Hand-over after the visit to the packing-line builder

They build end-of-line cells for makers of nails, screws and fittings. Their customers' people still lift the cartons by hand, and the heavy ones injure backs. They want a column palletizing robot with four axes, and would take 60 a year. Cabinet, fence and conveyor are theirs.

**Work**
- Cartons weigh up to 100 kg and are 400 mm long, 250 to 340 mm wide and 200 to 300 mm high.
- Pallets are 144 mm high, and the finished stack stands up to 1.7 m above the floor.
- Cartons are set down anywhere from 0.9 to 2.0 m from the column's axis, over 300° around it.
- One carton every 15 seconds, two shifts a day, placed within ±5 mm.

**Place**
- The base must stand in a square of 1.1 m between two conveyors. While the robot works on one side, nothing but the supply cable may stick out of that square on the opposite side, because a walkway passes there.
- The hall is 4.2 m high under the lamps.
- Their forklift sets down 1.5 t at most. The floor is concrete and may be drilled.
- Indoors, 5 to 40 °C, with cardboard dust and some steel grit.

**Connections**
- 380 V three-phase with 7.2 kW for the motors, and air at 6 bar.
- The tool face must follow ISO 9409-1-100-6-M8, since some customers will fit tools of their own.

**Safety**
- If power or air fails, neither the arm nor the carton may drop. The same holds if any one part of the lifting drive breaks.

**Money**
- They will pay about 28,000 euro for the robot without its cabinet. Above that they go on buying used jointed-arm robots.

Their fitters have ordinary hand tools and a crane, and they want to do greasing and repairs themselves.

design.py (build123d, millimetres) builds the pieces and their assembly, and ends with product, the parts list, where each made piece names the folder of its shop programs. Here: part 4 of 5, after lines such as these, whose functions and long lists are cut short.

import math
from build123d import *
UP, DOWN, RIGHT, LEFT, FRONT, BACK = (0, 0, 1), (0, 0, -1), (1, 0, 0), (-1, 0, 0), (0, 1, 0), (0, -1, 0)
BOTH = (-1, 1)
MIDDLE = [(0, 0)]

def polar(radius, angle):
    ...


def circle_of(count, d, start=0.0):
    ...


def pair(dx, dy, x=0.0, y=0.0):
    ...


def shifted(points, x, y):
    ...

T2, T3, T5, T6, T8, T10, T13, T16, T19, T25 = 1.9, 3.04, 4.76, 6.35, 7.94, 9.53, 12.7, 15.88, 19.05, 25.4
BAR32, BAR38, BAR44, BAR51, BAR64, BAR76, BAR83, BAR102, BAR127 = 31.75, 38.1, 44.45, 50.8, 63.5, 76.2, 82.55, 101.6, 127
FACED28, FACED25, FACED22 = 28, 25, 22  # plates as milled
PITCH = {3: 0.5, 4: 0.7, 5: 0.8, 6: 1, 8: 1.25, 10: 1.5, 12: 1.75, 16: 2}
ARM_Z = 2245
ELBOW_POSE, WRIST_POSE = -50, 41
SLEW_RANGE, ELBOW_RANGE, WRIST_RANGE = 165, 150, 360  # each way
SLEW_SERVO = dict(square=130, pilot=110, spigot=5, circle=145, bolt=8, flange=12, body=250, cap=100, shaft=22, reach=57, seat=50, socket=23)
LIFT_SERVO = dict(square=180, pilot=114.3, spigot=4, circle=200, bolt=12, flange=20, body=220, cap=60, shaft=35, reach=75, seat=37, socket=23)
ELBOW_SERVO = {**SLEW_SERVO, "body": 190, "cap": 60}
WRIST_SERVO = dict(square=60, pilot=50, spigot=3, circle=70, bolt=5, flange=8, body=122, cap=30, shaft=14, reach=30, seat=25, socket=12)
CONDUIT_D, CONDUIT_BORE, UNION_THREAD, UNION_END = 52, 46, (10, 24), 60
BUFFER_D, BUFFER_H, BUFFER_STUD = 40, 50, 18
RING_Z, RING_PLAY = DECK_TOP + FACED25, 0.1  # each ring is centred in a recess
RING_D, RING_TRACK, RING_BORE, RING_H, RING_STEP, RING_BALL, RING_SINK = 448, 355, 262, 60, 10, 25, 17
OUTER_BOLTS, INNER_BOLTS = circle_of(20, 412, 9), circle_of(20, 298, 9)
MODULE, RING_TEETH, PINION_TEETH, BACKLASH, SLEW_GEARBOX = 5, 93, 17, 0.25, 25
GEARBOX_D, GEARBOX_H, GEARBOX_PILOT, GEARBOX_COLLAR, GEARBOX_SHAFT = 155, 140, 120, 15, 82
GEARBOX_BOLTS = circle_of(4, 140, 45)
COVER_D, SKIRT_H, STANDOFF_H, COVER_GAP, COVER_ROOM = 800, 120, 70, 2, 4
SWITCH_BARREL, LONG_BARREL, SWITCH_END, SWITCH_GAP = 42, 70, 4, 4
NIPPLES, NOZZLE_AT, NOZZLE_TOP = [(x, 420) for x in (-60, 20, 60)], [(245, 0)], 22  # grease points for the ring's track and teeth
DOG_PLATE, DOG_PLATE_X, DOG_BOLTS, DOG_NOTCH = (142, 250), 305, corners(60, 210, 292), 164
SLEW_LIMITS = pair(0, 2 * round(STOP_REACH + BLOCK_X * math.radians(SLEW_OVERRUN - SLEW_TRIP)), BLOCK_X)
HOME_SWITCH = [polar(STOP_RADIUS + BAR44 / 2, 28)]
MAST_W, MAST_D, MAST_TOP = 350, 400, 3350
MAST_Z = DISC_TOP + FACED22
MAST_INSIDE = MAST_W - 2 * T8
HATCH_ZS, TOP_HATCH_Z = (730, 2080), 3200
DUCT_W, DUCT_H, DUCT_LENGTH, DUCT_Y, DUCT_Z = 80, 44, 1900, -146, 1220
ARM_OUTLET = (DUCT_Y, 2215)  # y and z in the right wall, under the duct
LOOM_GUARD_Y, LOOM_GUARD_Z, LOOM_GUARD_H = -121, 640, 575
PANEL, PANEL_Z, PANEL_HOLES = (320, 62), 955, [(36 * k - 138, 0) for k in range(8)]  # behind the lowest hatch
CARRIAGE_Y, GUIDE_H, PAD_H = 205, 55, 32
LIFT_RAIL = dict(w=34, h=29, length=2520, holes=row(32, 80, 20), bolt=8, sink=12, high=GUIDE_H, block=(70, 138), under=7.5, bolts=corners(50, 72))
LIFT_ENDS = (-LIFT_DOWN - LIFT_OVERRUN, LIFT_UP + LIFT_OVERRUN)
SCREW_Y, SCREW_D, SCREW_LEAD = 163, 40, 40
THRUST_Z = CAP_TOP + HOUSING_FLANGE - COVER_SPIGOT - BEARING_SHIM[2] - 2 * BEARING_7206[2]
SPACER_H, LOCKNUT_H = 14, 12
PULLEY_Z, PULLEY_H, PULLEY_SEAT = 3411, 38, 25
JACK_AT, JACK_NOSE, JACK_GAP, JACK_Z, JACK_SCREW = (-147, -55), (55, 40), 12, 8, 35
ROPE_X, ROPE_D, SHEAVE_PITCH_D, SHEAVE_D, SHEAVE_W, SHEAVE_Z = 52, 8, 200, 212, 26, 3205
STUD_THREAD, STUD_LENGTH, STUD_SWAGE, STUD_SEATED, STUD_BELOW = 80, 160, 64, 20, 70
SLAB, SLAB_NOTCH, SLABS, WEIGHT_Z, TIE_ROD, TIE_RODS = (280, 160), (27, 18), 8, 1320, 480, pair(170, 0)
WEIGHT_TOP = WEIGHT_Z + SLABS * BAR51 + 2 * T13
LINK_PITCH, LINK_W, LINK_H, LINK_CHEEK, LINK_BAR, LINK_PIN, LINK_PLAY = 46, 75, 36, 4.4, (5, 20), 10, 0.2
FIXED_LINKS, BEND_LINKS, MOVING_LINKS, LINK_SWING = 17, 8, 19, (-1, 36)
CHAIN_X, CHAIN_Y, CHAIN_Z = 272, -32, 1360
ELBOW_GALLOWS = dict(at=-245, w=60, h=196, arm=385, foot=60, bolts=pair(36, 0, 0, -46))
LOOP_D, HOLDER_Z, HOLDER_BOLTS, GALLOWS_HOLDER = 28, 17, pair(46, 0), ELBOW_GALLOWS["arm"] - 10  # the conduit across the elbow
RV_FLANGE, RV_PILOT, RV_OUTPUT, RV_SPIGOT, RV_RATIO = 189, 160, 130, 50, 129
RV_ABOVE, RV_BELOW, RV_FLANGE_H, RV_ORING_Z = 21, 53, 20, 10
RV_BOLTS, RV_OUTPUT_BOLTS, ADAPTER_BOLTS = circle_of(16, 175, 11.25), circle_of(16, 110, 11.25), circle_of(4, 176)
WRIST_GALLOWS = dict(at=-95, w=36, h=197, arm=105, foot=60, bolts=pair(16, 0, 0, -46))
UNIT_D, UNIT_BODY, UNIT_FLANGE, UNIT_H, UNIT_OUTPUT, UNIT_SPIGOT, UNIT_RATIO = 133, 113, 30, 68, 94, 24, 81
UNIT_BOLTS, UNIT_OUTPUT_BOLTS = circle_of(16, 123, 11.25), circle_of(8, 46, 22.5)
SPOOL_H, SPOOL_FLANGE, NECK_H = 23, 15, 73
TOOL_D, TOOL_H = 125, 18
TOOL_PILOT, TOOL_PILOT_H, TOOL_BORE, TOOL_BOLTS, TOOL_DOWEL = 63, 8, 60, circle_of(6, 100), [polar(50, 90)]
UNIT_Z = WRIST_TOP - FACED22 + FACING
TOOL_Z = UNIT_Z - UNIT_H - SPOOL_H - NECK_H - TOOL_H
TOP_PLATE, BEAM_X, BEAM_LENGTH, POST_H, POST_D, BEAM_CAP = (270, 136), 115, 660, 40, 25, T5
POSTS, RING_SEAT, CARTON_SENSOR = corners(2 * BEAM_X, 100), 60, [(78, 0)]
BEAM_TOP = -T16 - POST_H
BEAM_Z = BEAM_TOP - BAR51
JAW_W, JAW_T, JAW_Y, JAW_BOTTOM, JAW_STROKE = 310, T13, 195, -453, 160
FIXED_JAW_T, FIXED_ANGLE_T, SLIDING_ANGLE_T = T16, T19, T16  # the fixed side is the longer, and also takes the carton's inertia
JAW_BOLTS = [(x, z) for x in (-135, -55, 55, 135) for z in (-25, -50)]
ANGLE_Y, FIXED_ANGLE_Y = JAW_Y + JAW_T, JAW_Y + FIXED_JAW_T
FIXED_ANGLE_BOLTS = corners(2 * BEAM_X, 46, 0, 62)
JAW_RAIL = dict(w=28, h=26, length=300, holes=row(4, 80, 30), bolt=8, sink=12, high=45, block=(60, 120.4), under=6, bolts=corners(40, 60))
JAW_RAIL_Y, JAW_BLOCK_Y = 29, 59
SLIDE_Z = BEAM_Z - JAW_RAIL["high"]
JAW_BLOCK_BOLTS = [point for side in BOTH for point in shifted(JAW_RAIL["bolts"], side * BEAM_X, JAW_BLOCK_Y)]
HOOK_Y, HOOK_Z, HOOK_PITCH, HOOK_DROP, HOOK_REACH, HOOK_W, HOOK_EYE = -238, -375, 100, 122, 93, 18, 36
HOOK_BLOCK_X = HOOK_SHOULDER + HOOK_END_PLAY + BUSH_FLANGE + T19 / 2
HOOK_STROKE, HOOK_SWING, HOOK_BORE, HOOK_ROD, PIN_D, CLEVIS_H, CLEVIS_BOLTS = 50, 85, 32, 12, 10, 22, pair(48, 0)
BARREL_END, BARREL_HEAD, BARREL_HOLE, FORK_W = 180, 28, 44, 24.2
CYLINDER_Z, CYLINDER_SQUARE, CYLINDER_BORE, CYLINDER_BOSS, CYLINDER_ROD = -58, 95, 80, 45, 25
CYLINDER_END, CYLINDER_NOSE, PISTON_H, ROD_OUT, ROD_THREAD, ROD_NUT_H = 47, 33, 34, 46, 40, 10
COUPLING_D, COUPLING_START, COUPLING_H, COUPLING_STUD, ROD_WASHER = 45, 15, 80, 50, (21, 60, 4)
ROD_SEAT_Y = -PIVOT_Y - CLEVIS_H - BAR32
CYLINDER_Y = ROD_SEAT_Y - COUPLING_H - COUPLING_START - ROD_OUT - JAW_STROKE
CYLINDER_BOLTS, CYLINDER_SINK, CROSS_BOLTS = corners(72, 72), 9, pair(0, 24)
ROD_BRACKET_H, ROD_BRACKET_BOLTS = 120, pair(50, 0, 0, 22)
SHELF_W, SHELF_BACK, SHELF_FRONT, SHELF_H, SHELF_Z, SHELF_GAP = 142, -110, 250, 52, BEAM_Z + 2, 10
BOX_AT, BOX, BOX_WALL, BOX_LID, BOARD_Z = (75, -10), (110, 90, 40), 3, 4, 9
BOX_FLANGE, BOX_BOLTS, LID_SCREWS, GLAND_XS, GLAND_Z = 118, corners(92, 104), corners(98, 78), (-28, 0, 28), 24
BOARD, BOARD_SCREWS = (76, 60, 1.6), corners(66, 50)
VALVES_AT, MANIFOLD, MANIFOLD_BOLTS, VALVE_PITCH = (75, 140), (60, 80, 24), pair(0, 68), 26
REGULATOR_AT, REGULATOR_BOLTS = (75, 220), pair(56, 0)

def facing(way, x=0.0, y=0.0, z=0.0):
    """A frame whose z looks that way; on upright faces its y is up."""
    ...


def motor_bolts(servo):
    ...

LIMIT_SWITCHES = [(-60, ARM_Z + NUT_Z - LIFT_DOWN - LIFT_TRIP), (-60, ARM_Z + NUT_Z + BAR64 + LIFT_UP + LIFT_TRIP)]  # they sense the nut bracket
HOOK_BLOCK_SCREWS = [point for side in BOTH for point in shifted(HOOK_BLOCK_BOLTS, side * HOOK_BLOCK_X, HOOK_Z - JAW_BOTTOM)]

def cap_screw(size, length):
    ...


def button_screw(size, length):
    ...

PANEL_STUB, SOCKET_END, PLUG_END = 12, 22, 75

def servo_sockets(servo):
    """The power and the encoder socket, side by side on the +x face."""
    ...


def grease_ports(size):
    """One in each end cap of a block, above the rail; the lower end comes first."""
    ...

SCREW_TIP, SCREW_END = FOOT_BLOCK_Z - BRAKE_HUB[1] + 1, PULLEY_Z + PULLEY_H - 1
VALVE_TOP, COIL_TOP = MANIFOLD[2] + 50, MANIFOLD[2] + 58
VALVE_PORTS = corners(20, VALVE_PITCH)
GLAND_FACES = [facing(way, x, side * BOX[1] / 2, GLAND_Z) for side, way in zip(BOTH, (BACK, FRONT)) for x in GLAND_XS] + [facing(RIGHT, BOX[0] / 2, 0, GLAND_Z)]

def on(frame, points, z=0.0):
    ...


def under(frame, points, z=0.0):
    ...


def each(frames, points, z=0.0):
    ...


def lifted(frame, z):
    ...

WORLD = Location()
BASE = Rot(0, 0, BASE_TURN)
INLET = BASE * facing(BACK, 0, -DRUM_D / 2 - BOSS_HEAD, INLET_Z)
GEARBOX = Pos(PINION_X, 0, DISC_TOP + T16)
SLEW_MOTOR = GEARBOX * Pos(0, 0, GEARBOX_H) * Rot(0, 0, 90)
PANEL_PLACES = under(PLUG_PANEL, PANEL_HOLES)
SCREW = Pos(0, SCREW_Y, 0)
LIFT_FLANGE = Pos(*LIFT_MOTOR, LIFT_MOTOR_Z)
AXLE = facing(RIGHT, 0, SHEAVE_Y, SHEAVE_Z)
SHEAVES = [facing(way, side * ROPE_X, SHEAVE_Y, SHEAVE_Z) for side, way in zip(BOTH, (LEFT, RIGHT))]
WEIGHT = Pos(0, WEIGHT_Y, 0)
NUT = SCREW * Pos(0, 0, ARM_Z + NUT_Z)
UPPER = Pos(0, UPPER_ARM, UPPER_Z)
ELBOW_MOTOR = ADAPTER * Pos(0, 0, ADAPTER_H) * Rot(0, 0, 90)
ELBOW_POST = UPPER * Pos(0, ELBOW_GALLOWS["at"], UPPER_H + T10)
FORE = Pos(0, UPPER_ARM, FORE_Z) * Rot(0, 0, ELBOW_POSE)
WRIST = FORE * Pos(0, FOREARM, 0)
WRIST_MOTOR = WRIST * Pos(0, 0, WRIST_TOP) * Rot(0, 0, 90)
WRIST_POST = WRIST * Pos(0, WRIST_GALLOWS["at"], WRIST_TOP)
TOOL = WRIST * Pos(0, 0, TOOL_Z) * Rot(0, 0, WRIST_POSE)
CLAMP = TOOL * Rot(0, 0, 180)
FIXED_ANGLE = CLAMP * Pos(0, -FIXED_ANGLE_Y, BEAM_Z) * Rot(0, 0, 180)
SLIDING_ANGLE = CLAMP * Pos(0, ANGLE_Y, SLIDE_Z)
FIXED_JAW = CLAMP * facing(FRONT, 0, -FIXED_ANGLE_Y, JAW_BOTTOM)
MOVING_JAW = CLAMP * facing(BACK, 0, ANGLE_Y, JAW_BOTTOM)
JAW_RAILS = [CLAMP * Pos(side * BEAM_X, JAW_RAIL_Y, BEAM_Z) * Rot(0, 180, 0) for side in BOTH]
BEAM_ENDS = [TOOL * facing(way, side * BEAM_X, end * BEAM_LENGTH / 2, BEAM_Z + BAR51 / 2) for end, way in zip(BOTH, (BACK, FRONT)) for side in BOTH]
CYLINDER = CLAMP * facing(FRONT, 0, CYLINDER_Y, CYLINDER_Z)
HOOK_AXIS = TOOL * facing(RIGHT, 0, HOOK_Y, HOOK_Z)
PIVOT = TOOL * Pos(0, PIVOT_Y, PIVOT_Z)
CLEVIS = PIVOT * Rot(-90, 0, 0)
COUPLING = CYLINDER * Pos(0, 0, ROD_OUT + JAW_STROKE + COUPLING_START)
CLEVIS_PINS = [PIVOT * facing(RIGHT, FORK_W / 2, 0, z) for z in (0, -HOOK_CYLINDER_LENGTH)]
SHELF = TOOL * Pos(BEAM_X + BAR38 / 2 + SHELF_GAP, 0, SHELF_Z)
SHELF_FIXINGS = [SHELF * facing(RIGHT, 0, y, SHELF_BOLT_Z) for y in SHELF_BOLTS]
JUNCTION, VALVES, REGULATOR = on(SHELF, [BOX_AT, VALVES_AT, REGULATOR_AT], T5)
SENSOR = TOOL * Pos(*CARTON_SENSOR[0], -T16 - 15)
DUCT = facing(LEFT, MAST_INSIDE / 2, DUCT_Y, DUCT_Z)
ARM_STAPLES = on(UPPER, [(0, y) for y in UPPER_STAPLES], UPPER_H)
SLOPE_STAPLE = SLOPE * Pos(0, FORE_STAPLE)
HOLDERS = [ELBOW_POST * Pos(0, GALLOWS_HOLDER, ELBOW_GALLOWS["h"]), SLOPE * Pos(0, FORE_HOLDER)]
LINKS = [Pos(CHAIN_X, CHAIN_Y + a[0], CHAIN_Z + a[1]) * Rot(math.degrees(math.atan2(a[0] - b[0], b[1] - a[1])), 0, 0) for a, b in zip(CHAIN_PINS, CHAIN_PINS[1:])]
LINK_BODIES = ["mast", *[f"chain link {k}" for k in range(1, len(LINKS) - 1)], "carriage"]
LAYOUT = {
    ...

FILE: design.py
    "gripper": {
        "Wrist reducer output": lifted(TOOL, UNIT_Z - TOOL_Z), "Neck spool": lifted(TOOL, TOOL_H + NECK_H), "Neck tube": lifted(TOOL, TOOL_H), "Tool flange": [TOOL],
        "Neck screw": under(TOOL, UNIT_OUTPUT_BOLTS, TOOL_H + NECK_H),
        "Gripper plate": lifted(TOOL, -T16), "Centring ring": [TOOL], "Tool dowel": on(TOOL, TOOL_DOWEL, -12), "Tool screw": under(TOOL, TOOL_BOLTS, -T16),
        "Gripper post": on(TOOL, POSTS, BEAM_TOP), "Post screw": on(TOOL, POSTS), "Beam": on(CLAMP, pair(2 * BEAM_X, 0), BEAM_Z), "Carton sensor": [SENSOR], "Switch nut": on(TOOL, CARTON_SENSOR),
        "Beam cap": BEAM_ENDS, "Beam cap screw": each(BEAM_ENDS, MIDDLE, BEAM_CAP),
        "Cylinder plate": [CLAMP * facing(BACK, 0, CYLINDER_Y + T19, CYLINDER_Z)],
        "Cross screw": each([CLAMP * facing(way, 0, CYLINDER_Y + T19 / 2, BEAM_Z + BAR51 / 2) for way in (LEFT, RIGHT)], CROSS_BOLTS, BEAM_X + BAR38 / 2),
        "Jaw cylinder": [CYLINDER], "Cylinder screw": on(CYLINDER, CYLINDER_BOLTS, T19 - CYLINDER_SINK),
        "Jaw rail": JAW_RAILS, "Jaw rail screw": each(JAW_RAILS, JAW_RAIL["holes"], JAW_RAIL["h"] - JAW_RAIL["sink"]),
        "Fixed angle": [FIXED_ANGLE], "Fixed angle screw": under(FIXED_ANGLE, FIXED_ANGLE_BOLTS, -FIXED_ANGLE_T),
        "Fixed jaw": [FIXED_JAW], "Jaw screw": on(FIXED_JAW, shifted(JAW_BOLTS, 0, BEAM_Z - JAW_BOTTOM), FIXED_JAW_T), "Fixed jaw pad": lifted(FIXED_JAW, FIXED_JAW_T),
        "Valve shelf": [SHELF], "Shelf spacer": each(SHELF_FIXINGS, MIDDLE, -SHELF_GAP), "Shelf screw": each(SHELF_FIXINGS, MIDDLE, T5),
        "Valve block": [VALVES], "Valve screw": on(VALVES, MANIFOLD_BOLTS, MANIFOLD[2]), "Regulator": [REGULATOR],
        "Junction box": [JUNCTION], "Fitting screw": on(JUNCTION, BOX_BOLTS, BOX_WALL) + on(REGULATOR, REGULATOR_BOLTS, 3),
        "Gripper board": lifted(JUNCTION, BOARD_Z), "Board screw": on(JUNCTION, BOARD_SCREWS, BOARD_Z + BOARD[2]), "Gland": [JUNCTION * face for face in GLAND_FACES],
        "Gland nut": [JUNCTION * face * facing(DOWN, z=-BOX_WALL) for face in GLAND_FACES], "Junction lid": lifted(JUNCTION, BOX[2]), "Lid screw": on(JUNCTION, LID_SCREWS, BOX[2] + BOX_LID)},

    "jaw": {
        "Jaw block": each(JAW_RAILS, [(0, ANGLE_Y + JAW_BLOCK_Y - JAW_RAIL_Y)]), "Sliding angle": [SLIDING_ANGLE], "Jaw block screw": under(SLIDING_ANGLE, JAW_BLOCK_BOLTS, -SLIDING_ANGLE_T),
        "Rod bracket": [CLAMP * Pos(0, ROD_SEAT_Y, SLIDE_Z)], "Rod bracket screw": under(CLAMP, shifted(ROD_BRACKET_BOLTS, 0, ROD_SEAT_Y), SLIDE_Z - SLIDING_ANGLE_T),
        "Jaw piston": [CYLINDER], "Rod coupling": [COUPLING], "Rod washer": lifted(COUPLING, COUPLING_H + BAR32),
        "Rod nut": lifted(COUPLING, -ROD_NUT_H) + lifted(COUPLING, COUPLING_H + BAR32 + ROD_WASHER[2]),
        "Moving jaw": [MOVING_JAW], "Jaw screw": on(MOVING_JAW, shifted(JAW_BOLTS, 0, SLIDE_Z - JAW_BOTTOM), JAW_T), "Moving jaw pad": lifted(MOVING_JAW, JAW_T),
        "Hook block": [HOOK_AXIS * Pos(0, 0, side * HOOK_BLOCK_X - T19 / 2) for side in BOTH], "Hook block screw": on(MOVING_JAW, HOOK_BLOCK_SCREWS, JAW_T),
        "Hook bush": each([TOOL * facing(way, 0, HOOK_Y, HOOK_Z) for way in (LEFT, RIGHT)], MIDDLE, HOOK_BLOCK_X - T19 / 2),
        "Clevis foot": [CLEVIS], "Clevis screw": under(CLEVIS, CLEVIS_BOLTS, CLEVIS_H - 4), "Clevis pin": CLEVIS_PINS[:1], "Pin clip": lifted(CLEVIS_PINS[0], -FORK_W - 1.2)},
    "hooks": {"Hook shaft": [HOOK_AXIS], "Lever hook": lifted(HOOK_AXIS, -T10 / 2), "Hook": [HOOK_AXIS * Pos(0, 0, side * HOOK_PITCH - T10 / 2) for side in BOTH]},
    "hook barrel": {"Hook cylinder": [PIVOT]},
    "hook rod": {"Hook piston": [PIVOT], "Clevis pin": CLEVIS_PINS[1:], "Pin clip": lifted(CLEVIS_PINS[1], -FORK_W - 1.2)},
    **{name: {"Chain link": [frame]} for name, frame in zip(LINK_BODIES[1:-1], LINKS[1:-1])},
}

PLACES, BODIES = {}, {}
for body, pieces in LAYOUT.items():
    for piece, frames in pieces.items():
        for frame in frames:
            PLACES.setdefault(piece, []).append(frame)
            BODIES.setdefault(body, []).append(f"{piece}-{len(PLACES[piece])}")

# Screws: standard, size, length. The cap screws are grade 12.9, those of M16 10.9, and are tightened by torque (the hub screws to 73 N m).
SCREWS = {
    "Earth screw": ("ISO4762", 8, 16), "Inlet screw": ("ISO4762", 4, 12), "Outer ring bolt": ("ISO4762", 16, 65), "Inner ring bolt": ("ISO4762", 16, 50),
    "Foot bolt": ("ISO4762", 16, 45), "Gearbox plate screw": ("ISO4762", 10, 35), "Gearbox screw": ("ISO4762", 10, 35), "Slew motor screw": ("ISO4762", 8, 30),
    "Cover screw": ("ISO7380", 6, 12), "Cap screw": ("ISO4762", 10, 30), "Hatch screw": ("ISO7380", 5, 10), "Lift rail screw": ("ISO4762", 8, 30),
    "Buffer angle screw": ("ISO4762", 10, 35), "Foot block screw": ("ISO4762", 10, 25), "Housing screw": ("ISO4762", 8, 40), "Stool screw": ("ISO4762", 12, 30),
    "Lift motor screw": ("ISO4762", 12, 35), "Guard screw": ("ISO7380", 6, 12), "Axle block screw": ("ISO4762", 10, 25), "Chain bracket screw": ("ISO4762", 6, 14),
    "Chain end screw": ("ISO7380", 6, 12), "End screw": ("ISO4762", 10, 30), "Shoe screw": ("ISO4762", 8, 25), "Lift block screw": ("ISO4762", 8, 25),
    "Ball nut screw": ("ISO4762", 8, 30), "Nut bracket screw": ("ISO4762", 12, 30), "Root bolt": ("ISO4762", 12, 45), "Elbow reducer screw": ("ISO4762", 8, 40),
    "Adapter screw": ("ISO4762", 8, 30), "Elbow motor screw": ("ISO4762", 8, 30), "Collar screw": ("ISO7380", 4, 8), "Cable bracket screw": ("ISO4762", 6, 16),
    "Hub screw": ("ISO4762", 10, 40), "Access screw": ("ISO7380", 4, 8), "Wrist reducer screw": ("ISO4762", 5, 45), "Wrist motor screw": ("ISO4762", 5, 20),
    "Neck screw": ("ISO4762", 8, 35), "Tool screw": ("ISO4762", 8, 30), "Post screw": ("ISO4762", 10, 75), "Beam cap screw": ("ISO7380", 6, 16),
    "Cross screw": ("ISO4762", 8, 55), "Cylinder screw": ("ISO4762", 10, 25), "Jaw rail screw": ("ISO4762", 8, 25), "Fixed angle screw": ("ISO4762", 10, 40),
    "Jaw screw": ("ISO7380", 8, 30), "Hook block screw": ("ISO7380", 6, 25), "Clevis screw": ("ISO4762", 6, 16), "Shelf screw": ("ISO4762", 6, 30),
    "Valve screw": ("ISO4762", 4, 30), "Fitting screw": ("ISO4762", 4, 8), "Board screw": ("ISO4762", 3, 8), "Lid screw": ("ISO4762", 4, 12),
    "Jaw block screw": ("ISO4762", 8, 25), "Rod bracket screw": ("ISO4762", 10, 35), "Dog bolt": ("ISO4762", 16, 50), "Slew buffer screw": ("ISO4762", 8, 20),
    "Brake screw": ("ISO4762", 6, 70), "Jack screw": ("ISO4762", 8, JACK_SCREW), "Holder screw": ("ISO4762", 5, 10), "Steady block screw": ("ISO4762", 10, 75),
}


def placed(piece, shape):
    return [frame * shape for frame in PLACES[piece]]


def screws(piece):
    standard, size, length = SCREWS[piece]
    return placed(piece, (cap_screw if standard == "ISO4762" else button_screw)(size, length))


# ---------------------------------------------------------------- the product

STEEL, ALUMINIUM = "mild steel S235", "aluminium 6061-T6"
RED, BLACK, DARK, ZINC, OILED, ANODISED = "#b3222a paint", "black paint", "dark grey paint", "zinc steel", "blackened steel", "#80848c anodised aluminium"
BASE_WELDMENT = ["Floor plate", "Core", "Deck", "Drum", "Ring seat", "Rib", "Slew stop", "Connector boss"]
MAST_WELDMENT = ["Mast foot", "Left wall", "Right wall", "Back wall", "Front wall", "Rail pad", "Weight guide", "Cleat", "Cable duct", "Weight rest", "Loom guard", "Plug panel"]
ARM_WELDMENTS = ["Root flange", "Upper arm shell", "Upper arm floor", "Elbow seat", "Bulkhead", "Upper arm end", "Bracket pad", "Hub plate", "Forearm floor", "Forearm side", "Forearm top",
                 "Forearm tail", "Forearm nose", "Wrist plate", "Neck spool", "Neck tube", "Tool flange", "Cable staple", "Elbow stop", "Elbow dog"]
MADE = [
    (STEEL, BLACK, BASE_WELDMENT + ["Chain arm", "Stool base", "Stool wall", "Stool top", "Belt guard"]),
    (STEEL, RED, MAST_WELDMENT + ARM_WELDMENTS + ["Turntable", "Jack block", "Left cover", "Right cover", "Skirt", "Mast cap", "Hatch", "Top hatch", "Buffer angle", "Chain bracket",
                                                 "Motor collar", "Elbow cable bracket", "Wrist cable bracket", "Access cover"]),
    ("structural steel S355", BLACK, ["Slew dog", "Dog plate"]),
    (STEEL, DARK, ["Carriage plate", "Weight slab", "Weight plate"]),
    (STEEL, OILED, ["Gearbox plate", "End washer", "Shoe keeper", "Beam cap", "Foot block", "Foot shim", "Steady block", "Axle block", "Nut bracket", "Hook shaft", "Hook", "Lever hook"]),
    ("steel C45", OILED, ["Bearing housing", "Bearing cover", "Bearing spacer", "Sheave", "Sheave axle", "Axle spacer", "Centring ring"]),
    ("alloy steel 42CrMo4", OILED, ["Pinion"]),
    (ALUMINIUM, ANODISED, ["Motor adapter", "Gripper plate", "Gripper post", "Beam", "Cylinder plate", "Fixed angle", "Sliding angle", "Fixed jaw", "Moving jaw", "Hook block"]),
    (ALUMINIUM, "#1e1e22 anodised aluminium", ["Rod bracket"]),
    ("aluminium 5052-H32", ANODISED, ["Valve shelf"]),
    ("acetal (POM)", "black plastic", ["Weight shoe"]),
    ("rubber NBR", "black rubber", ["Fixed jaw pad", "Moving jaw pad"]),
    ("FR4", "green plastic", ["Gripper board"]),
]


def spot(frame, x=0.0, y=0.0, z=0.0):
    return [round(v, 3) for v in (frame * Pos(x, y, z)).position]


def heading(frame, way=UP):
    return [round(v, 6) for v in ((frame * Pos(*way)).position - frame.position).normalized()]


def threads(d, length, face=WORLD, at=MIDDLE, male=False, pitch=None):
    """Threads that run from a face down into, or out of, a bought part."""
    return [{"male": male, "d": d, "pitch": pitch or PITCH[d], "from": spot(face, x, y), "to": spot(face, x, y, -length)} for x, y in at]


def bought(name, grams, finish="steel", material="steel", threaded=None):
    return {"bought": name, "grams": grams, "finish": finish, "material": material, **({"threads": threaded} if threaded else {})}


def servo_motor(axis, servo, rating, grams, rotor_threads=None):
    name = f"AC servo motor {rating}, {servo['square']} frame, with 24 V spring brake, 17-bit absolute encoder and shaft seal"
    sockets = [thread for face in servo_sockets(servo) for thread in threads(servo["socket"], -0.6 * servo["socket"], face, male=True, pitch=1)]
    return {f"{axis} stator": bought(name, 0.75 * grams, BLACK, threaded=sockets), f"{axis} rotor": bought(name, 0.25 * grams, threaded=rotor_threads)}


SLEWING_RING = "four-point ball slewing ring bearing 011.25.355, sealed, with centring diameters, hardened outer gear module 5 x 93"
PLANETARY = "planetary gearbox size 155, 25:1, 650 N m (1950 at a stop), tapered roller output bearings for 14 kN radial"
BALL_SCREW = "ball screw 40 x 40 with flange nut DIN 69051, hardened, ends machined"
CYCLOIDAL = "cycloidal reducer size 80N, 129:1, 784 N m, with main bearings and input gear"
WRIST_UNIT = "sealed cycloidal reducer size 25N, 81:1, 245 N m, with input gear and main bearings for 784 N m of tilt (1568 at a stop)"
SCREW_BRAKE = "spring-applied disc brake size 12, 32 N m, 24 V 40 W, with flange and hub"
GUIDE_35, GUIDE_30 = "linear ball guide HGH35HA with rail 2520", "linear ball guide HGH30HA with rail 300"
THRUST = "angular contact ball bearing 7206 B 2RS"
DRAG_CHAIN = "drag chain 25 x 57, pitch 46, R75, with end pieces"
JAW_CYLINDER, HOOK_CYLINDER = "pneumatic cylinder ISO 15552 80 x 160 with two reed switches, and a piloted check valve with bleed in its rod-side port", "pneumatic cylinder 32 x 50 with rear eye, rod fork and two reed switches"
BARREL_THREAD = threads(12, -SWITCH_BARREL, male=True, pitch=1)
PANEL_THREAD = threads(16, PANEL_STUB, male=True, pitch=1.5)
FINE_THREADS = {piece: {"threads": listed} for piece, listed in {
    "Turntable": threads(12, -FACED28, at=HOME_SWITCH, pitch=1),
    "Dog plate": threads(12, -T25, Pos(-DOG_PLATE_X, 0), SLEW_LIMITS, pitch=1) + threads(10, -T25, Pos(-DOG_PLATE_X, 0), NOZZLE_AT, pitch=1),
    "Front wall": threads(12, -T10, Pos(0, -MAST_Z), LIMIT_SWITCHES, pitch=1) + threads(10, -T10, Pos(0, -MAST_Z), NIPPLES, pitch=1),
    "Plug panel": threads(16, -T6, at=PANEL_HOLES, pitch=1.5),
    "Gripper plate": threads(12, -T16, at=CARTON_SENSOR, pitch=1)}.items()}
DOWELS = {"Foot": (12, 40), "Gearbox": (10, 36), "Cap": (10, 36), "Bracket": (10, 36), "Root": (10, 36)}
BOUGHT = {
    **{piece: {"bought": f"{standard} M{size}x{length}"} for piece, (standard, size, length) in SCREWS.items()},
    **{f"{where} dowel": {"bought": f"ISO2338 {d}x{length}"} for where, (d, length) in DOWELS.items()}, "Tool dowel": {"bought": "ISO2338 8x20"},
    **{f"{where} diamond pin": bought(f"diamond locating pin {d} x {length}, hardened, shank m6", round(d * d * length / 180)) for where, (d, length) in DOWELS.items()},
    "Switch nut": {"bought": "ISO4035 M12x1"}, "Tie rod nut": {"bought": "ISO7040 M16"}, "Tie rod": {"bought": f"ROD M16x{TIE_ROD}"}, "Stool washer": {"bought": "ISO7089 M12"},
    "Rod washer": bought("large washer ISO 7093 M20", 76, OILED), "Rod nut": {"bought": "ISO4035 M20x1.5"},  # set with threadlocker, as are the buffers
    "Clevis pin": bought("clevis pin 10 x 28, hardened, with clip groove", 20), "Pin clip": {"bought": "DIN6799 8"}, "Gland": {"bought": "GLAND M12"}, "O-ring": {"bought": "ORING 155x3"},
    **{f"{where} bearing {race}": {"bought": "BEARING 6205"} for where in ("Foot", "Sheave") for race in ("inner", "outer")},
    **{f"Steady bearing {race}": {"bought": "BEARING 6006"} for race in ("inner", "outer")},
    "Thrust bearing inner": bought(THRUST, 70), "Thrust bearing outer": bought(THRUST, 130), "Bearing shim": bought("shim ring DIN 988 50 x 62, 0.5 nominal, made up in steps of 0.05", 4),
    "Anchor": bought("wedge anchor M16 with nut and washer", 140, ZINC), "Earth lug": bought("ring cable lug M8, 16 mm2", 10, "yellow plastic", "copper"),
    "Conduit gland": bought("flanged conduit gland NW 48 with strain relief insert", 150, ZINC, "zinc", threads(CONDUIT_D, 20, facing(UP, z=UNION_THREAD[1]), male=True, pitch=1.5)),
    "Conduit nut": bought("union nut for a conduit gland NW 48", 60, "black plastic", "PA6", threads(CONDUIT_D, 18, facing(DOWN, z=UNION_THREAD[0]), pitch=1.5)),
    "Conduit holder": bought("holder for corrugated conduit NW 23, with a rib that grips it", 12, "grey plastic", "PA6"),
    **{f"{kind} {part}": bought(f"keyed {form} M23, {rating}", grams, "nickel", "zinc", threaded)
       for kind, rating in (("Power", "6 poles, 630 V 30 A"), ("Signal", "17 poles, screened, 125 V 7 A"))
       for part, form, grams, threaded in (("socket", "panel socket", 50, PANEL_THREAD + threads(23, 16, facing(UP, z=SOCKET_END), male=True, pitch=1)),
                                           ("plug", "straight plug", 120, threads(23, 12, facing(DOWN, z=10), pitch=1)))},
    "Air coupling": bought("push-in bulkhead coupling for 8 mm hose", 35, "nickel", "brass", PANEL_THREAD),
    **{f"{where} buffer": bought("polyurethane buffer 40 x 50, 92 Shore A, 250 J at half its length, with M10 stud", 100, "black rubber", "rubber", threads(10, BUFFER_STUD, male=True))
       for where in ("Lift", "Elbow", "Weight")},
    "Slew buffer": bought("polyurethane block buffer 80 x 40 x 50 on a steel back, 95 Shore A, 750 J at 75 kN", 300, "black rubber", "rubber"),
    "Remote nipple": bought("grease nipple DIN 71412 on a bulkhead fitting M10 x 1 for 6 mm line", 18, ZINC, threaded=threads(10, NOZZLE_TOP, male=True, pitch=1)),
    "Grease nozzle": bought("grease nozzle for open gears, M10 x 1, with banjo fitting for 6 mm line", 40, ZINC, threaded=threads(10, 12, male=True, pitch=1)),
    "Screw brake": bought(SCREW_BRAKE, 4600, BLACK), "Brake disc": bought(SCREW_BRAKE, 500), "Brake key": bought("parallel key DIN 6885 A 6 x 6 x 22", 6),
    "Slewing ring outer": bought(SLEWING_RING, 27000), "Slewing ring inner": bought(SLEWING_RING, 22000, threaded=threads(16, 32, facing(UP, z=RING_STEP + RING_H), INNER_BOLTS)),
    "Standoff": bought("hexagon standoff M6 x 70, male and female", 78, ZINC, threaded=threads(6, 12, male=True) + threads(6, 14, facing(UP, z=STANDOFF_H))),
    "Proximity switch": bought("inductive proximity switch M12, 24 V PNP, 6 mm", 25, "nickel", "brass", BARREL_THREAD),
    "Slew switch": bought("inductive proximity switch M12 x 70, 24 V PNP, 6 mm", 35, "nickel", "brass", threads(12, -LONG_BARREL, male=True, pitch=1)),
    "Carton sensor": bought("diffuse photoelectric sensor M12, 24 V PNP, range set up to 400 mm", 25, "nickel", "brass", BARREL_THREAD),
    **servo_motor("Slew", SLEW_SERVO, "400 V 2.3 kW, 15 N m, 1500 rpm", 14500),
    **servo_motor("Lift", LIFT_SERVO, "400 V 3 kW, 19 N m, 1500 rpm", 24000, threads(10, 26, facing(DOWN, z=-LIFT_SERVO["reach"]))),
    **servo_motor("Elbow", ELBOW_SERVO, "400 V 1.5 kW, 7.2 N m, 2000 rpm", 9200),
    **servo_motor("Wrist", WRIST_SERVO, "400 V 0.4 kW, 1.27 N m, 3000 rpm", 1900),
    "Motor plug": bought("keyed angled motor plug M23, 630 V 30 A", 130, "black plastic", "zinc", threads(23, 10, facing(DOWN, z=3.5), pitch=1)),
    "Wrist plug": bought("keyed angled motor plug M12, 630 V 8 A", 25, "black plastic", "zinc", threads(12, 5.4, facing(DOWN, z=1.8), pitch=1)),
    "Gearbox case": bought(PLANETARY, 9800, DARK, threaded=threads(10, 22, facing(DOWN), GEARBOX_BOLTS) + threads(8, 21, facing(UP, z=GEARBOX_H), motor_bolts(SLEW_SERVO))),
    "Gearbox output": bought(PLANETARY, 4800, threaded=threads(10, 26, facing(DOWN, z=-GEARBOX_COLLAR - GEARBOX_SHAFT))), "Gearbox input": bought(PLANETARY, 600),
    "Pinion key": bought("parallel key DIN 6885 A 12 x 8 x 70", 51), "Pulley key": bought("parallel key DIN 6885 A 8 x 7 x 28", 12),
    "Toothed washer": bought("toothed lock washer DIN 6798 A 8.4", 0.8, ZINC, "spring steel"), "Core grommet": bought("rubber grommet 70", 23, "black rubber", "rubber"),
    "Grommet": bought("rubber grommet 66", 22, "black rubber", "rubber"), "Small grommet": bought("rubber grommet 38", 11, "black rubber", "rubber"),
    "Lead grommet": bought("rubber grommet 28", 7, "black rubber", "rubber"), "Cap grommet": bought("rubber grommet 50", 20, "black rubber", "rubber"),
    "Lift rail": bought(GUIDE_35, 15100), "Lift block": bought(GUIDE_35, 1920, threaded=threads(8, 12, facing(UP, z=GUIDE_H), LIFT_RAIL["bolts"])
                         + [thread for face in grease_ports(LIFT_RAIL) for thread in threads(6, 9, face, pitch=0.75)]),
    "Jaw rail": bought(GUIDE_30, 1340), "Jaw block": bought(GUIDE_30, 1160, threaded=threads(8, 12, facing(UP, z=JAW_RAIL["high"]), JAW_RAIL["bolts"])),
    "Ball screw": bought(BALL_SCREW, 25000, threaded=threads(10, 26, facing(UP, z=SCREW_END - THRUST_Z)) + threads(10, 26, facing(DOWN, z=SCREW_TIP - THRUST_Z))
                         + threads(30, 20, facing(UP, z=PULLEY_Z - THRUST_Z), male=True, pitch=1.5)),
    "Ball nut": bought(BALL_SCREW, 2100), "Lock nut": bought("bearing lock nut M30 x 1.5, self-locking", 80, OILED, threaded=threads(30, -LOCKNUT_H, pitch=1.5)),
    "Shaft circlip": {**bought("circlip DIN 471 25 x 1.2", 2, OILED, "spring steel"), "flexible": True},
    "Steady circlip": {**bought("circlip DIN 471 30 x 1.5", 3, OILED, "spring steel"), "flexible": True},
    "Bore circlip": {**bought("circlip DIN 472 52 x 2", 8, OILED, "spring steel"), "flexible": True},
    "Screw seal": bought("shaft seal DIN 3760 40 x 52 x 7", 10, "black rubber", "rubber NBR"), "Elbow seal": bought("shaft seal DIN 3760 40 x 62 x 8", 18, "black rubber", "rubber NBR"),
    "Grease nipple": bought("grease nipple DIN 71412 A M6 x 1", 3, ZINC, threaded=threads(6, 6, male=True)),
    "Guide nipple": bought("grease nipple M6 x 0.75, supplied with the lift guide", 3, ZINC, threaded=threads(6, 6, male=True, pitch=0.75)),
    "Large pulley": bought("timing pulley HTD 56-8M-30, bore 25 with keyway", 1500, ANODISED, "aluminium"), "Small pulley": bought("flanged timing pulley HTD 28-8M-30, bore 35 with keyway", 780, OILED),
    "Belt": bought("timing belt HTD 656-8M-30", 110, "black rubber", "rubber"),
    "Rope stud": bought("threaded terminal M12, swaged on 8 mm wire rope 6 x 19, 35 kN", 140, ZINC, threaded=threads(12, -STUD_THREAD, male=True)),
    "Rope cushion": bought("polyurethane cushion ISO 10069 32 x 13.5 x 32, 80 Shore A", 26, "black rubber", "rubber"),  # it gives 2.5 under its rope's share, and so evens the two
    "Rope washer": bought("large washer ISO 7093 M12", 22, ZINC), "Rope nut": {"bought": "ISO4032 M12"}, "Rope lock nut": {"bought": "ISO4035 M12"},
    **{piece: bought(DRAG_CHAIN, 42, "black plastic", "PA6-GF30") for piece in ("Chain link", "Chain fixed end", "Chain moving end")},
    "Elbow reducer case": bought(CYCLOIDAL, 3700, OILED), "Elbow input gear": bought(CYCLOIDAL, 450),
    "Elbow reducer output": bought(CYCLOIDAL, 5600, threaded=threads(10, 21, facing(DOWN, z=-RV_BELOW), RV_OUTPUT_BOLTS)),
    "Wrist reducer case": bought(WRIST_UNIT, 1900), "Wrist input gear": bought(WRIST_UNIT, 130),
    "Wrist reducer output": bought(WRIST_UNIT, 2300, threaded=threads(8, 16, facing(DOWN, z=-UNIT_H), UNIT_OUTPUT_BOLTS)),
    "Jaw cylinder": bought(JAW_CYLINDER, 2850, DARK, "aluminium", threads(10, 19, at=CYLINDER_BOLTS)),
    "Jaw piston": bought(JAW_CYLINDER, 1430, "chrome", threaded=threads(20, -ROD_THREAD, facing(UP, z=ROD_OUT + JAW_STROKE), male=True, pitch=1.5)),
    "Rod coupling": bought("self-aligning rod coupling M20 x 1.5", 850, OILED, threaded=threads(20, -30, pitch=1.5) + threads(20, -COUPLING_STUD, facing(UP, z=COUPLING_H), male=True, pitch=1.5)),
    "Hook cylinder": bought(HOOK_CYLINDER, 300, ANODISED, "aluminium"), "Hook piston": bought(HOOK_CYLINDER, 220, "chrome"),
    "Clevis foot": bought("clevis foot for a 32 cylinder, with pin", 110, ZINC), "Hook bush": bought("flanged sintered bronze bush 16 x 20 x 18", 14, "bronze", "sintered bronze"),
    "Shelf spacer": bought("spacer sleeve 6.4 x 14 x 10", 3, ANODISED, "aluminium"),
    "Valve block": bought("manifold with two 5/3 closed-centre solenoid valves, 24 V 3 W, a regulator for one station and two bleed valves", 1150, "black plastic", "aluminium"),
    "Regulator": bought("air regulator G1/4 with check valve, lockable dump valve behind it, soft start, gauge and 24 V pressure switch", 300, "black plastic", "aluminium"),
    "Junction box": bought("die-cast junction box 110 x 90 x 44, IP65, flanged, drilled for glands", 210, DARK, "aluminium",
                           threads(4, 10, facing(UP, z=BOX[2]), LID_SCREWS) + threads(3, 7.5, facing(UP, z=BOARD_Z), BOARD_SCREWS)),
    "Gland nut": bought("counter nut M12 x 1.5 for a cable gland", 1, "black plastic", "PA6", threads(12, -4.5, pitch=1.5)),
    "Junction lid": bought("clear lid with gasket for junction box 110 x 90", 47, "clear", "PC"),
}


def copies(*pieces, body=None):
    """Copies by name, or all copies of a piece, on one body if that is given."""
    names = [name for piece in pieces for name in ([f"{piece}-{k + 1}" for k in range(len(PLACES[piece]))] if piece in PLACES else [piece])]
    return [name for name in names if body is None or name in BODIES[body]]


def joined(how, first, *others, body=None):
    return [[a, b, how] for a in copies(first) for b in copies(*others, body=body)]


def paired(how, firsts, seconds):
    return [[a, b, how] for a, b in zip(copies(*firsts), copies(*seconds))]


def put(*pieces, way=UP, frame=WORLD, travel=150, body=None, **more):
    return [{"put": copies(*pieces, body=body), **(more or {"from": heading(frame, way), "travel": travel})}]


def one_by_one(*pieces, **how):
    return [step for name in copies(*pieces) for step in put(name, **how)]


def driven(*pieces, body=None, way=UP):
    """Screws, and what else goes in along its own axis: one step for each piece and direction."""
    steps = {}
    for name in copies(*pieces, body=body):
        piece, _, number = name.rpartition("-")
        steps.setdefault((piece, *heading(PLACES[piece][int(number) - 1], way)), []).append(name)
    return [{"put": names, "from": axis, "travel": SCREWS[piece][2] + 2 if piece in SCREWS else 40} for (piece, *axis), names in steps.items()]


def by_the_hatch(*pieces):
    """What goes into the mast through its lowest hatch."""
    places = {name: PLACES[piece][int(number) - 1].position for name in copies(*pieces, body="mast") for piece, _, number in [name.rpartition("-")]}
    return [{"put": [name], "path": [halfway, [-at.X, 0, 0], halfway, [0, -MAST_D / 2, 0]]} for name, at in places.items() for halfway in [[0, 0, (HATCH_ZS[0] - at.Z) / 2]]]


def bench(name, steps, **how):
    return [{"group": name, "steps": steps}, *put(f"@{name}", **how)]


# Welds are MAG fillets and corner seams, welded right through at the slew dog and the forearm's top; the cover is TIG stitched.
JOINS = [
    *joined("weld", "Floor plate", "Core", "Drum", "Rib"), *joined("weld", "Deck", "Core", "Drum", "Ring seat", "Slew stop"), *joined("weld", "Drum", "Rib", "Connector boss", "Slew stop"),
    *joined("weld", "Dog plate", "Slew dog"), *paired("weld", ["Left cover", "Right cover"], ["Skirt"]),
    *joined("weld", "Mast foot", "Left wall", "Right wall", "Back wall", "Front wall"), *joined("weld", "Front wall", "Left wall", "Right wall", "Rail pad", "Cleat-2"),
    *joined("weld", "Back wall", "Left wall", "Right wall", "Cleat-1"), *paired("weld", ["Left wall", "Right wall"], ["Weight guide"]), *joined("weld", "Right wall", "Cable duct"),
    *paired("weld", ["Left wall", "Right wall"], ["Weight rest"]), *joined("weld", "Loom guard", "Left wall", "Right wall", "Plug panel"), *joined("weld", "Front wall", "Cable staple", body="mast"),
    *joined("weld", "Stool wall", "Stool base", "Stool top"), *joined("weld", "Mast cap", "Jack block"),
    *joined("weld", "Upper arm shell", "Root flange", "Upper arm floor", "Elbow seat", "Bulkhead", "Upper arm end", "Bracket pad", *copies("Cable staple", body="carriage")),
    *joined("weld", "Upper arm end", "Elbow seat"), *joined("weld", "Upper arm floor", "Root flange", "Elbow seat", "Elbow stop"),
    *joined("weld", "Hub plate", "Forearm top", "Forearm tail", "Elbow dog"), *joined("weld", "Wrist plate", "Forearm top", "Forearm nose"),
    *joined("weld", "Forearm side", "Forearm floor", "Forearm top", "Hub plate", "Wrist plate", "Forearm tail", "Forearm nose"), *joined("weld", "Forearm top", "Cable staple", body="forearm"),
    *joined("weld", "Neck tube", "Neck spool", "Tool flange"), *joined("weld", "Hook shaft", "Hook", "Lever hook"),
    *[join for holder, where in (("Turntable", "Foot"), ("Turntable", "Gearbox"), ("Carriage plate", "Root"), ("Nut bracket", "Bracket"))
      for join in joined("press", holder, f"{where} dowel", f"{where} diamond pin")],
    *paired("press", ["Cleat"], ["Cap diamond pin", "Cap dowel"]), *joined("press", "Gripper plate", "Tool dowel", "Centring ring"),
    *joined("press", "Bearing housing", "Screw seal"), *joined("press", "Motor adapter", "Elbow seal"),  # their rubber rims are 0.3 larger than drawn
    *paired("press", ["Hook block"], ["Hook bush"]),
    *joined("glue", "Fixed jaw", "Fixed jaw pad"), *joined("glue", "Moving jaw", "Moving jaw pad"),
]

ORDER = [
    # base and turntable; the drum is drawn tight round the deck and only then is its seam welded
    *one_by_one("Floor plate", "Core", "Deck", "Ring seat", travel=300), *bench("drum", one_by_one("Drum", "Slew stop"), travel=300),
    *one_by_one("Rib", travel=300), *driven("Connector boss"), *put("Anchor"),
    *driven("Earth lug", "Toothed washer", "Earth screw", "Core grommet", "Conduit gland", "Inlet screw", "Conduit nut", body="base"),
    *put("Slewing ring outer", "Slewing ring inner"), *driven("Outer ring bolt"),
    *bench("turntable", put("Turntable") + driven("Foot dowel", "Foot diamond pin", "Gearbox dowel", "Gearbox diamond pin", "Slew switch-3", "Switch nut-3")), *driven("Inner ring bolt"),
    # mast
    *bench("mast", [
        *put("Front wall"), *driven("Rail pad"), *put("Cleat-2", way=BACK), *driven("Cable staple", body="mast"),
        *bench("left side", put("Left wall") + put("Weight guide-1", "Weight rest-1", way=RIGHT), way=LEFT),
        *bench("right side", put("Right wall") + put("Weight guide-2", "Weight rest-2", way=LEFT) + driven("Cable duct"), way=RIGHT),
        *bench("loom guard", put("Loom guard") + put("Plug panel", way=BACK), way=BACK),
        *bench("back", put("Back wall") + put("Cleat-1", way=FRONT), way=BACK), *put("Mast foot", way=DOWN)]),
    *driven("Foot bolt", "Grommet", "Small grommet", "Lead grommet", "Proximity switch", "Switch nut-4", "Switch nut-5", "Remote nipple", "Weight buffer", "Cap dowel", "Cap diamond pin"),
    *by_the_hatch("Earth lug", "Toothed washer", "Earth screw", "Power socket", "Air coupling", "Signal socket", "Power plug", "Signal plug"),
    # slew drive and cover
    *bench("slew drive", [
        *put("Gearbox case", "Gearbox output", "Gearbox input"), *put("Gearbox plate", way=DOWN), *driven("Gearbox screw"), *put("Pinion key", way=RIGHT), *put("Pinion", way=DOWN),
        *driven("End washer", "End screw", body="slew pinion"), *put("Slew stator", "Slew rotor"), *driven("Slew motor screw")]),
    *bench("slew dog", put("Dog plate") + put("Slew dog", way=DOWN) + driven("Slew buffer", "Slew buffer screw", "Slew switch-1", "Slew switch-2", "Switch nut-1", "Switch nut-2") + put("Grease nozzle")),
    *driven("Gearbox plate screw", "Dog bolt", "Standoff"),
    *bench("left cover", put("Left cover") + put("Skirt-1", way=DOWN), way=LEFT, travel=450), *bench("right cover", put("Right cover") + put("Skirt-2", way=DOWN), way=RIGHT, travel=450),
    *driven("Cover screw"),
    # counterweight and sheaves
    *bench("counterweight", [
        *one_by_one("Weight plate-1", "Weight slab", "Weight plate-2"), *put("Tie rod", travel=500), *driven("Tie rod nut", "Weight shoe", "Shoe keeper", "Shoe screw"),
        *put("Rope stud", body="counterweight", travel=520), *driven("Rope cushion", "Rope washer", "Rope nut", "Rope lock nut", body="counterweight")],
        travel=2150),  # it stands on its buffers until the ropes take it; they are led through the slots ahead of the sheaves
    *bench("sheaves", put("Sheave axle") + [step for k, frame in enumerate(SHEAVES, 1) for step in (
        *bench(f"sheave {k}", put(f"Sheave-{k}") + put(f"Sheave bearing outer-{k}", f"Sheave bearing inner-{k}", frame=frame) + put(f"Bore circlip-{k}", frame=frame), frame=frame),
        *one_by_one(f"Axle spacer-{k}", f"Axle block-{k}", frame=frame))], path=[[0, -110, 0], [0, 0, 300]]),
    *driven("Axle block screw"),
    # guides and ball screw
    *driven("Lift rail", "Lift rail screw"), *one_by_one("Lift block", travel=1500), *driven("Guide nipple"), *put("Buffer angle", way=FRONT), *driven("Buffer angle screw", "Lift buffer"),
    *put("Foot shim", way=FRONT), *bench("ball screw", [
        *put("Ball screw", "Ball nut"), *put("Nut bracket", travel=1300), *driven("Ball nut screw", "Bracket dowel", "Bracket diamond pin"),
        *put("Steady bearing inner", "Steady bearing outer", way=DOWN, travel=350), *one_by_one("Steady circlip", "Steady block", way=DOWN, travel=350),
        *put("Foot bearing inner", "Foot bearing outer", way=DOWN),
        *one_by_one("Shaft circlip", "Foot block", way=DOWN), *put("Brake key", way=RIGHT), *put("Screw brake", "Brake disc", way=DOWN),
        *driven("Brake screw", "End washer-3", "End screw-3")], way=FRONT),
    *driven("Foot block screw", "Steady block screw"), *driven("Rope lock nut", "Rope stud", body="carriage"),
    *bench("mast cap", one_by_one("Mast cap", "Jack block")), *driven("Cap screw", "Cap grommet"), *bench("bearing housing", one_by_one("Bearing housing", "Screw seal")),
    *put("Thrust bearing inner-1", "Thrust bearing outer-1"), *put("Thrust bearing inner-2", "Thrust bearing outer-2"), *one_by_one("Bearing shim", "Bearing cover"), *driven("Housing screw"),
    *one_by_one("Bearing spacer", "Lock nut"), *put("Pulley key", way=RIGHT), *put("Large pulley"), *driven("End washer-2", "End screw-2"),
    *bench("lift motor", [
        *one_by_one("Stool base", "Stool wall", "Stool top"), *put("Lift stator", "Lift rotor"), *driven("Lift motor screw"), *put("Small pulley", way=DOWN),
        *driven("End washer", "End screw", body="lift rotor")]),
    *put("Belt", in_place="wound"),  # the belt is endless: it is laid over both pulleys as the stool goes on, and the jack screw then pushes the stool back in its slots
    *driven("Jack screw", "Stool washer", "Stool screw"), *put("Belt guard", travel=420), *driven("Guard screw"), *driven("Motor plug", body="mast"),
    # carriage, upper arm and elbow; the two input gears are screwed to their motors' shafts and go in with the motors
    *put("Carriage plate", way=FRONT), *driven("Lift block screw", "Nut bracket screw", "Root dowel", "Root diamond pin"),
    *bench("upper arm", [
        *put("Upper arm shell"), *one_by_one("Bulkhead", "Elbow seat", "Upper arm floor", way=DOWN, travel=200), *put("Upper arm end", way=FRONT), *put("Root flange", way=BACK),
        *driven("Cable staple", "Bracket pad", "Elbow stop", body="carriage")], way=FRONT),
    *driven("Root bolt", "Elbow buffer"), *bench("elbow reducer", put("Elbow reducer case", "Elbow reducer output", "Elbow input gear") + put("O-ring-1"), way=DOWN), *driven("Elbow reducer screw"),
    *bench("motor adapter", one_by_one("Motor adapter", "Elbow seal") + put("O-ring-2", way=DOWN) + driven("Grease nipple"), travel=200), *driven("Adapter screw"),
    *put("Elbow stator", "Elbow rotor", travel=200), *driven("Elbow motor screw"),
    *driven("Motor collar", way=RIGHT), *driven("Collar screw", "Motor plug", "Elbow cable bracket", "Cable bracket screw", body="carriage"),
    # forearm and wrist
    *bench("forearm", [
        *one_by_one("Forearm floor", "Forearm side", "Hub plate", "Wrist plate", "Forearm top"), *driven("Forearm tail", "Forearm nose", "Cable staple", "Elbow dog", body="forearm")], way=DOWN),
    *driven("Hub screw"), *put("Access cover", way=DOWN), *driven("Access screw"),
    *put("Wrist reducer case", "Wrist reducer output", "Wrist input gear", way=DOWN), *driven("Wrist reducer screw"), *put("Wrist stator", "Wrist rotor"),
    *driven("Wrist motor screw", "Wrist plug", "Wrist cable bracket", "Cable bracket screw", body="forearm"), *driven("Conduit holder", "Holder screw"),
    *bench("neck", one_by_one("Tool flange", "Neck tube", "Neck spool"), way=DOWN), *driven("Neck screw"),
    # the gripper is built whole on the bench, and goes on by the six screws of the tool flange
    *bench("gripper", [
        *put("Cylinder plate"), *put("Jaw cylinder", "Jaw piston", way=BACK, frame=CLAMP, travel=300), *driven("Cylinder screw", "Rod nut-1", "Rod coupling"), *one_by_one("Beam", way=DOWN),
        *driven("Cross screw", "Jaw rail", "Jaw rail screw"), *put("Jaw block", way=FRONT, frame=CLAMP),
        *bench("slide", put("Sliding angle") + put("Rod bracket") + driven("Rod bracket screw"), way=FRONT, frame=CLAMP),
        *driven("Jaw block screw", "Rod washer", "Rod nut-2", "Moving jaw", "Jaw screw", "Moving jaw pad", body="jaw"),
        *driven("Clevis foot", way=DOWN), *driven("Clevis screw"), *put("Hook cylinder", "Hook piston", way=DOWN),
        *bench("hooks", [
            *put("Hook shaft"), *one_by_one("Lever hook", "Hook-1", way=DOWN, frame=HOOK_AXIS, travel=200), *put("Hook-2", frame=HOOK_AXIS),
            *[step for k, frame in enumerate(PLACES["Hook bush"], 1) for step in bench(f"hook block {k}", put(f"Hook block-{k}") + put(f"Hook bush-{k}", way=DOWN, frame=frame), frame=frame)]],
            way=DOWN),
        *driven("Hook block screw", "Clevis pin"), *put("Pin clip", way=BACK, frame=TOOL),
        *bench("fixed jaw", put("Fixed angle") + driven("Fixed jaw", "Jaw screw", "Fixed jaw pad", body="gripper"), way=DOWN), *driven("Fixed angle screw"),
        *driven("Beam cap", "Beam cap screw", "Shelf spacer"), *put("Valve shelf", way=RIGHT, frame=TOOL),
        *driven("Shelf screw", "Junction box", "Gland", "Gland nut", "Regulator", "Fitting screw", "Valve block", "Valve screw", "Gripper board", "Board screw", "Junction lid", "Lid screw", "Gripper post"),
        *bench("gripper plate", one_by_one("Gripper plate", "Centring ring", "Tool dowel", "Carton sensor", "Switch nut-6")), *driven("Post screw")], way=DOWN),
    *driven("Tool screw"),
    # drag chain and hatches
    *put("Chain bracket", "Chain arm", way=RIGHT), *driven("Chain bracket screw"),
    *bench("drag chain", put("Chain fixed end") + one_by_one("Chain link", "Chain moving end", in_place="opened"), way=RIGHT),  # it is sold with its links snapped together
    *driven("Chain end screw", "Hatch", "Top hatch", "Hatch screw"),
]


def hinge(name, carrier, moves, frame, **more):
    return {"name": name, "type": "hinge", "on": carrier, "moves": moves, "at": spot(frame), "axis": heading(frame), **more}


def slide(name, carrier, moves, frame, **more):
    return {**hinge(name, carrier, moves, frame, **more), "type": "slide"}


def chain_bend(pin_number, lift=0):
    """How far the drag chain bends at a pin, with the carriage at that lift."""
    start = FIXED_LINKS - round(lift / 2 / LINK_PITCH)
    return 180 / BEND_LINKS * (1 if start < pin_number < start + BEND_LINKS else 0.5 if pin_number in (start, start + BEND_LINKS) else 0)


CLOSING_PIN = 28


def chain_hinge(k):
    before, after = LINK_BODIES[k - 1], LINK_BODIES[k]
    carrier, moves, way = (before, after, RIGHT) if k < CLOSING_PIN else (after, before, LEFT)
    return hinge(f"chain {k}", carrier, moves, LINKS[k] * facing(way), range=[end - chain_bend(k) for end in LINK_SWING], limp=True)


JOINTS = [
    hinge("slew", "base", "mast", Pos(0, 0, RING_Z + RING_H / 2), range=[-SLEW_RANGE, SLEW_RANGE]),
    slide("lift", "mast", "carriage", NUT, range=list(LIFT_ENDS)),  # from buffer to buffer; the controller keeps to the working stroke
    hinge("elbow", "carriage", "forearm", UPPER, range=[-ELBOW_RANGE - ELBOW_POSE, ELBOW_RANGE - ELBOW_POSE]),
    hinge("wrist", "forearm", "gripper", WRIST * Pos(0, 0, UNIT_Z - UNIT_FLANGE), range=[-WRIST_RANGE, WRIST_RANGE]),
    slide("jaw", "gripper", "jaw", CLAMP * facing(BACK, 0, ROD_SEAT_Y, CYLINDER_Z), range=[0, JAW_STROKE]),
    hinge("hooks", "jaw", "hooks", TOOL * facing(LEFT, 0, HOOK_Y, HOOK_Z), range=[0, HOOK_SWING]),
    hinge("hook barrel", "jaw", "hook barrel", PIVOT * facing(RIGHT)),
    slide("hook rod", "hook barrel", "hook rod", PIVOT * Pos(0, 0, -BARREL_END), range=[0, HOOK_STROKE]),
    hinge("slew pinion", "mast", "slew pinion", GEARBOX), hinge("slew rotor", "mast", "slew rotor", SLEW_MOTOR),
    hinge("ball screw", "mast", "ball screw", SCREW * Pos(0, 0, THRUST_Z)), hinge("lift rotor", "mast", "lift rotor", LIFT_FLANGE),
    hinge("elbow rotor", "carriage", "elbow rotor", ELBOW_MOTOR), hinge("wrist rotor", "forearm", "wrist rotor", WRIST_MOTOR),
    slide("counterweight", "mast", "counterweight", WEIGHT * Pos(0, 0, WEIGHT_TOP), range=[-end for end in reversed(LIFT_ENDS)]),
    *[hinge(name, "mast", name, AXLE * Pos(0, 0, side * ROPE_X)) for side, name in zip(BOTH, ("left sheave", "right sheave"))],
    *[chain_hinge(k) for k in range(1, len(LINKS)) if k != CLOSING_PIN],
]

COUPLES = [
    {"follows": "slew pinion", "drive": "slew", "ratio": RING_TEETH / PINION_TEETH, "between": ["Pinion-1", "Slewing ring outer-1"], "planet": True},
    {"follows": "slew rotor", "drive": "slew pinion", "ratio": SLEW_GEARBOX, "between": ["Gearbox input-1", "Gearbox output-1"], "unit": True},
    {"follows": "ball screw", "drive": "lift", "ratio": -360 / SCREW_LEAD, "between": ["Ball screw-1", "Ball nut-1"], "unit": True},
    {"follows": "lift rotor", "drive": "ball screw", "between": ["Small pulley-1", "Large pulley-1"], "belt": "Belt-1"},
    {"follows": "elbow rotor", "drive": "elbow", "ratio": RV_RATIO, "between": ["Elbow input gear-1", "Elbow reducer output-1"], "unit": True},
    {"follows": "wrist rotor", "drive": "wrist", "ratio": UNIT_RATIO, "between": ["Wrist input gear-1", "Wrist reducer output-1"], "unit": True},
    {"follows": "counterweight", "drive": "lift", "ratio": -1, "cable": True},
]


def along(body, frame, *points):
    """Points of a cable's way, each (x, y, z, direction) in a frame on that body."""
    return [[body, spot(frame, x, y, z), heading(frame, way)] for x, y, z, way in points]


def cable(d, finish, *stretches):
    return {"d": d, "finish": finish, "through": [point for stretch in stretches for point in stretch]}


LOOM = circle_of(3, 15) + circle_of(14, 37)  # where the lines lie in the conduit
DUCT_SET_BACK, ARM_LAYER, LIFT_LAYER, OUTLET_BEND = 6, 20, 33, 32


def from_base(line):
    """Out of the conduit, through the core and up the middle of the slewing ring, where the loom twists."""
    a, b = LOOM[line]
    return along("base", INLET, (a, b, UNION_END, DOWN), (a, b, -250, DOWN)) + along("base", BASE, (a, -b, 240, UP))


def to_the_panel(line, place, end=PLUG_END):
    return from_base(line) + along("mast", PANEL_PLACES[place], (0, 0, PANEL_Z - LOOM_GUARD_Z, DOWN), (0, 0, end, DOWN))


def up_the_mast(place, lane, layer, top):
    """From the back of a socket on the plug panel up the duct."""
    return along("mast", PANEL_PLACES[place], (0, 0, -PANEL_STUB, DOWN)) + along("mast", DUCT, (DUCT_SET_BACK - lane, -20, layer, FRONT), (-lane, top - DUCT_Z, layer, FRONT))


def to_the_elbow(place, lane):
    """Up the mast, out through the grommet, round the drag chain and along the upper arm onto the bracket."""
    y, z = ARM_OUTLET
    top = ELBOW_GALLOWS["h"]
    x, layer = (lane - 3, 0) if lane < 0 else (lane - 29, 10)  # tied in two layers on the bracket
    return (up_the_mast(place, lane, ARM_LAYER, z - OUTLET_BEND) + along("mast", WORLD, (MAST_INSIDE / 2 - ARM_LAYER + OUTLET_BEND, y + lane, z, RIGHT))
            + along("mast", LINKS[0], (lane, 0, 0, UP)) + [point for body, frame in zip(LINK_BODIES[1:], LINKS[1:]) for point in along(body, frame, (lane, 0, LINK_PITCH / 2, UP))]
            + along("carriage", WORLD, (CHAIN_X + lane, 135, ARM_Z + 30, FRONT), (CHAIN_X - 60, 275 + lane, ARM_Z + 28, LEFT), (152, 285 + lane, ARM_Z + 72, (-0.5, 0, 1)), (95, 295 + lane, ARM_Z + 110, LEFT))
            + [point for frame in ARM_STAPLES for point in along("carriage", frame, (lane, 0, 7, FRONT))]
            + along("carriage", ELBOW_POST, (x, -40 - layer, 90, (0, 0.3, 1)), (x, -18 - layer, top - 30, UP), (x, 25, top + 14 + layer, FRONT)))


def across_the_elbow(x=0.0, z=0.0):
    """A free metre of conduit between two holders. It stands out ahead of the upper arm; at either end of the range the way round the arm takes 820."""
    through = lambda body, holder: along(body, holder, (x, -12, HOLDER_Z + z, FRONT), (x, 12, HOLDER_Z + z, FRONT))
    return (through("carriage", HOLDERS[0]) + along("carriage", UPPER * Pos(x, z, z), (0, 340, 370, (0, 1, -0.5)), (20, 470, 230, (0.15, 0.3, -1)), (60, 450, 80, (0.3, -0.6, -0.75)))
            + along("forearm", FORE * Pos(0, -x, z), (-185, 285, 195, (0.5, -0.8, -0.3)), (-90, 240, 160, (1, 0, -0.25))) + through("forearm", HOLDERS[1]))


def to_the_wrist(place, lane, across):
    """On over the elbow motor, through the conduit, along the forearm and onto the wrist's bracket."""
    return (to_the_elbow(place, lane) + across_the_elbow(math.copysign(4, across), 8 - abs(across)) + along("forearm", SLOPE_STAPLE, (across, 0, 9, FRONT))
            + along("forearm", WRIST_POST, (across, -75, 60, (0, 0.4, 1)), (across, -28, WRIST_GALLOWS["h"] - 20, (0, 0.3, 1)), (across, 15, WRIST_GALLOWS["h"] + 12, FRONT)))


COIL_AT, COIL_R, COIL_PITCH, COIL_TURNS = (-92, 64), 27, 22, 4.5


def coiled(leaves, top):
    """Off the bracket into a coiled length beside the wrist motor, which pulls out as the lead winds round the neck, a turn each way."""
    fall = COIL_PITCH / (2 * math.pi * COIL_R)
    turns = [(*polar(COIL_R, turn), top - COIL_PITCH * turn / 360, (*polar(1, turn + 90), -fall)) for turn in range(0, round(360 * COIL_TURNS) + 1, 90)]
    return along("forearm", WRIST * Pos(*COIL_AT), (62, leaves, 296, (-0.7, 1, -0.15)), *turns, (-12, -40, top - 200, DOWN))


def into_plug(body, piece, number):
    thread = WRIST_SERVO["socket"] if piece == "Wrist plug" else SLEW_SERVO["socket"]
    return along(body, PLACES[piece][number], (0, -1.9 * thread, 1.2 * thread, FRONT))


def through_gland(number):
    """In through a gland of the junction box, to its plug on the board."""
    return along("gripper", PLACES["Gland"][number], (0, 0, 24, DOWN), (0, 0, -10, DOWN), (0, -5, -26, (0, -0.6, -1)))


def from_valve(port):
    return along("gripper", VALVES, (*VALVE_PORTS[port], VALVE_TOP, UP))
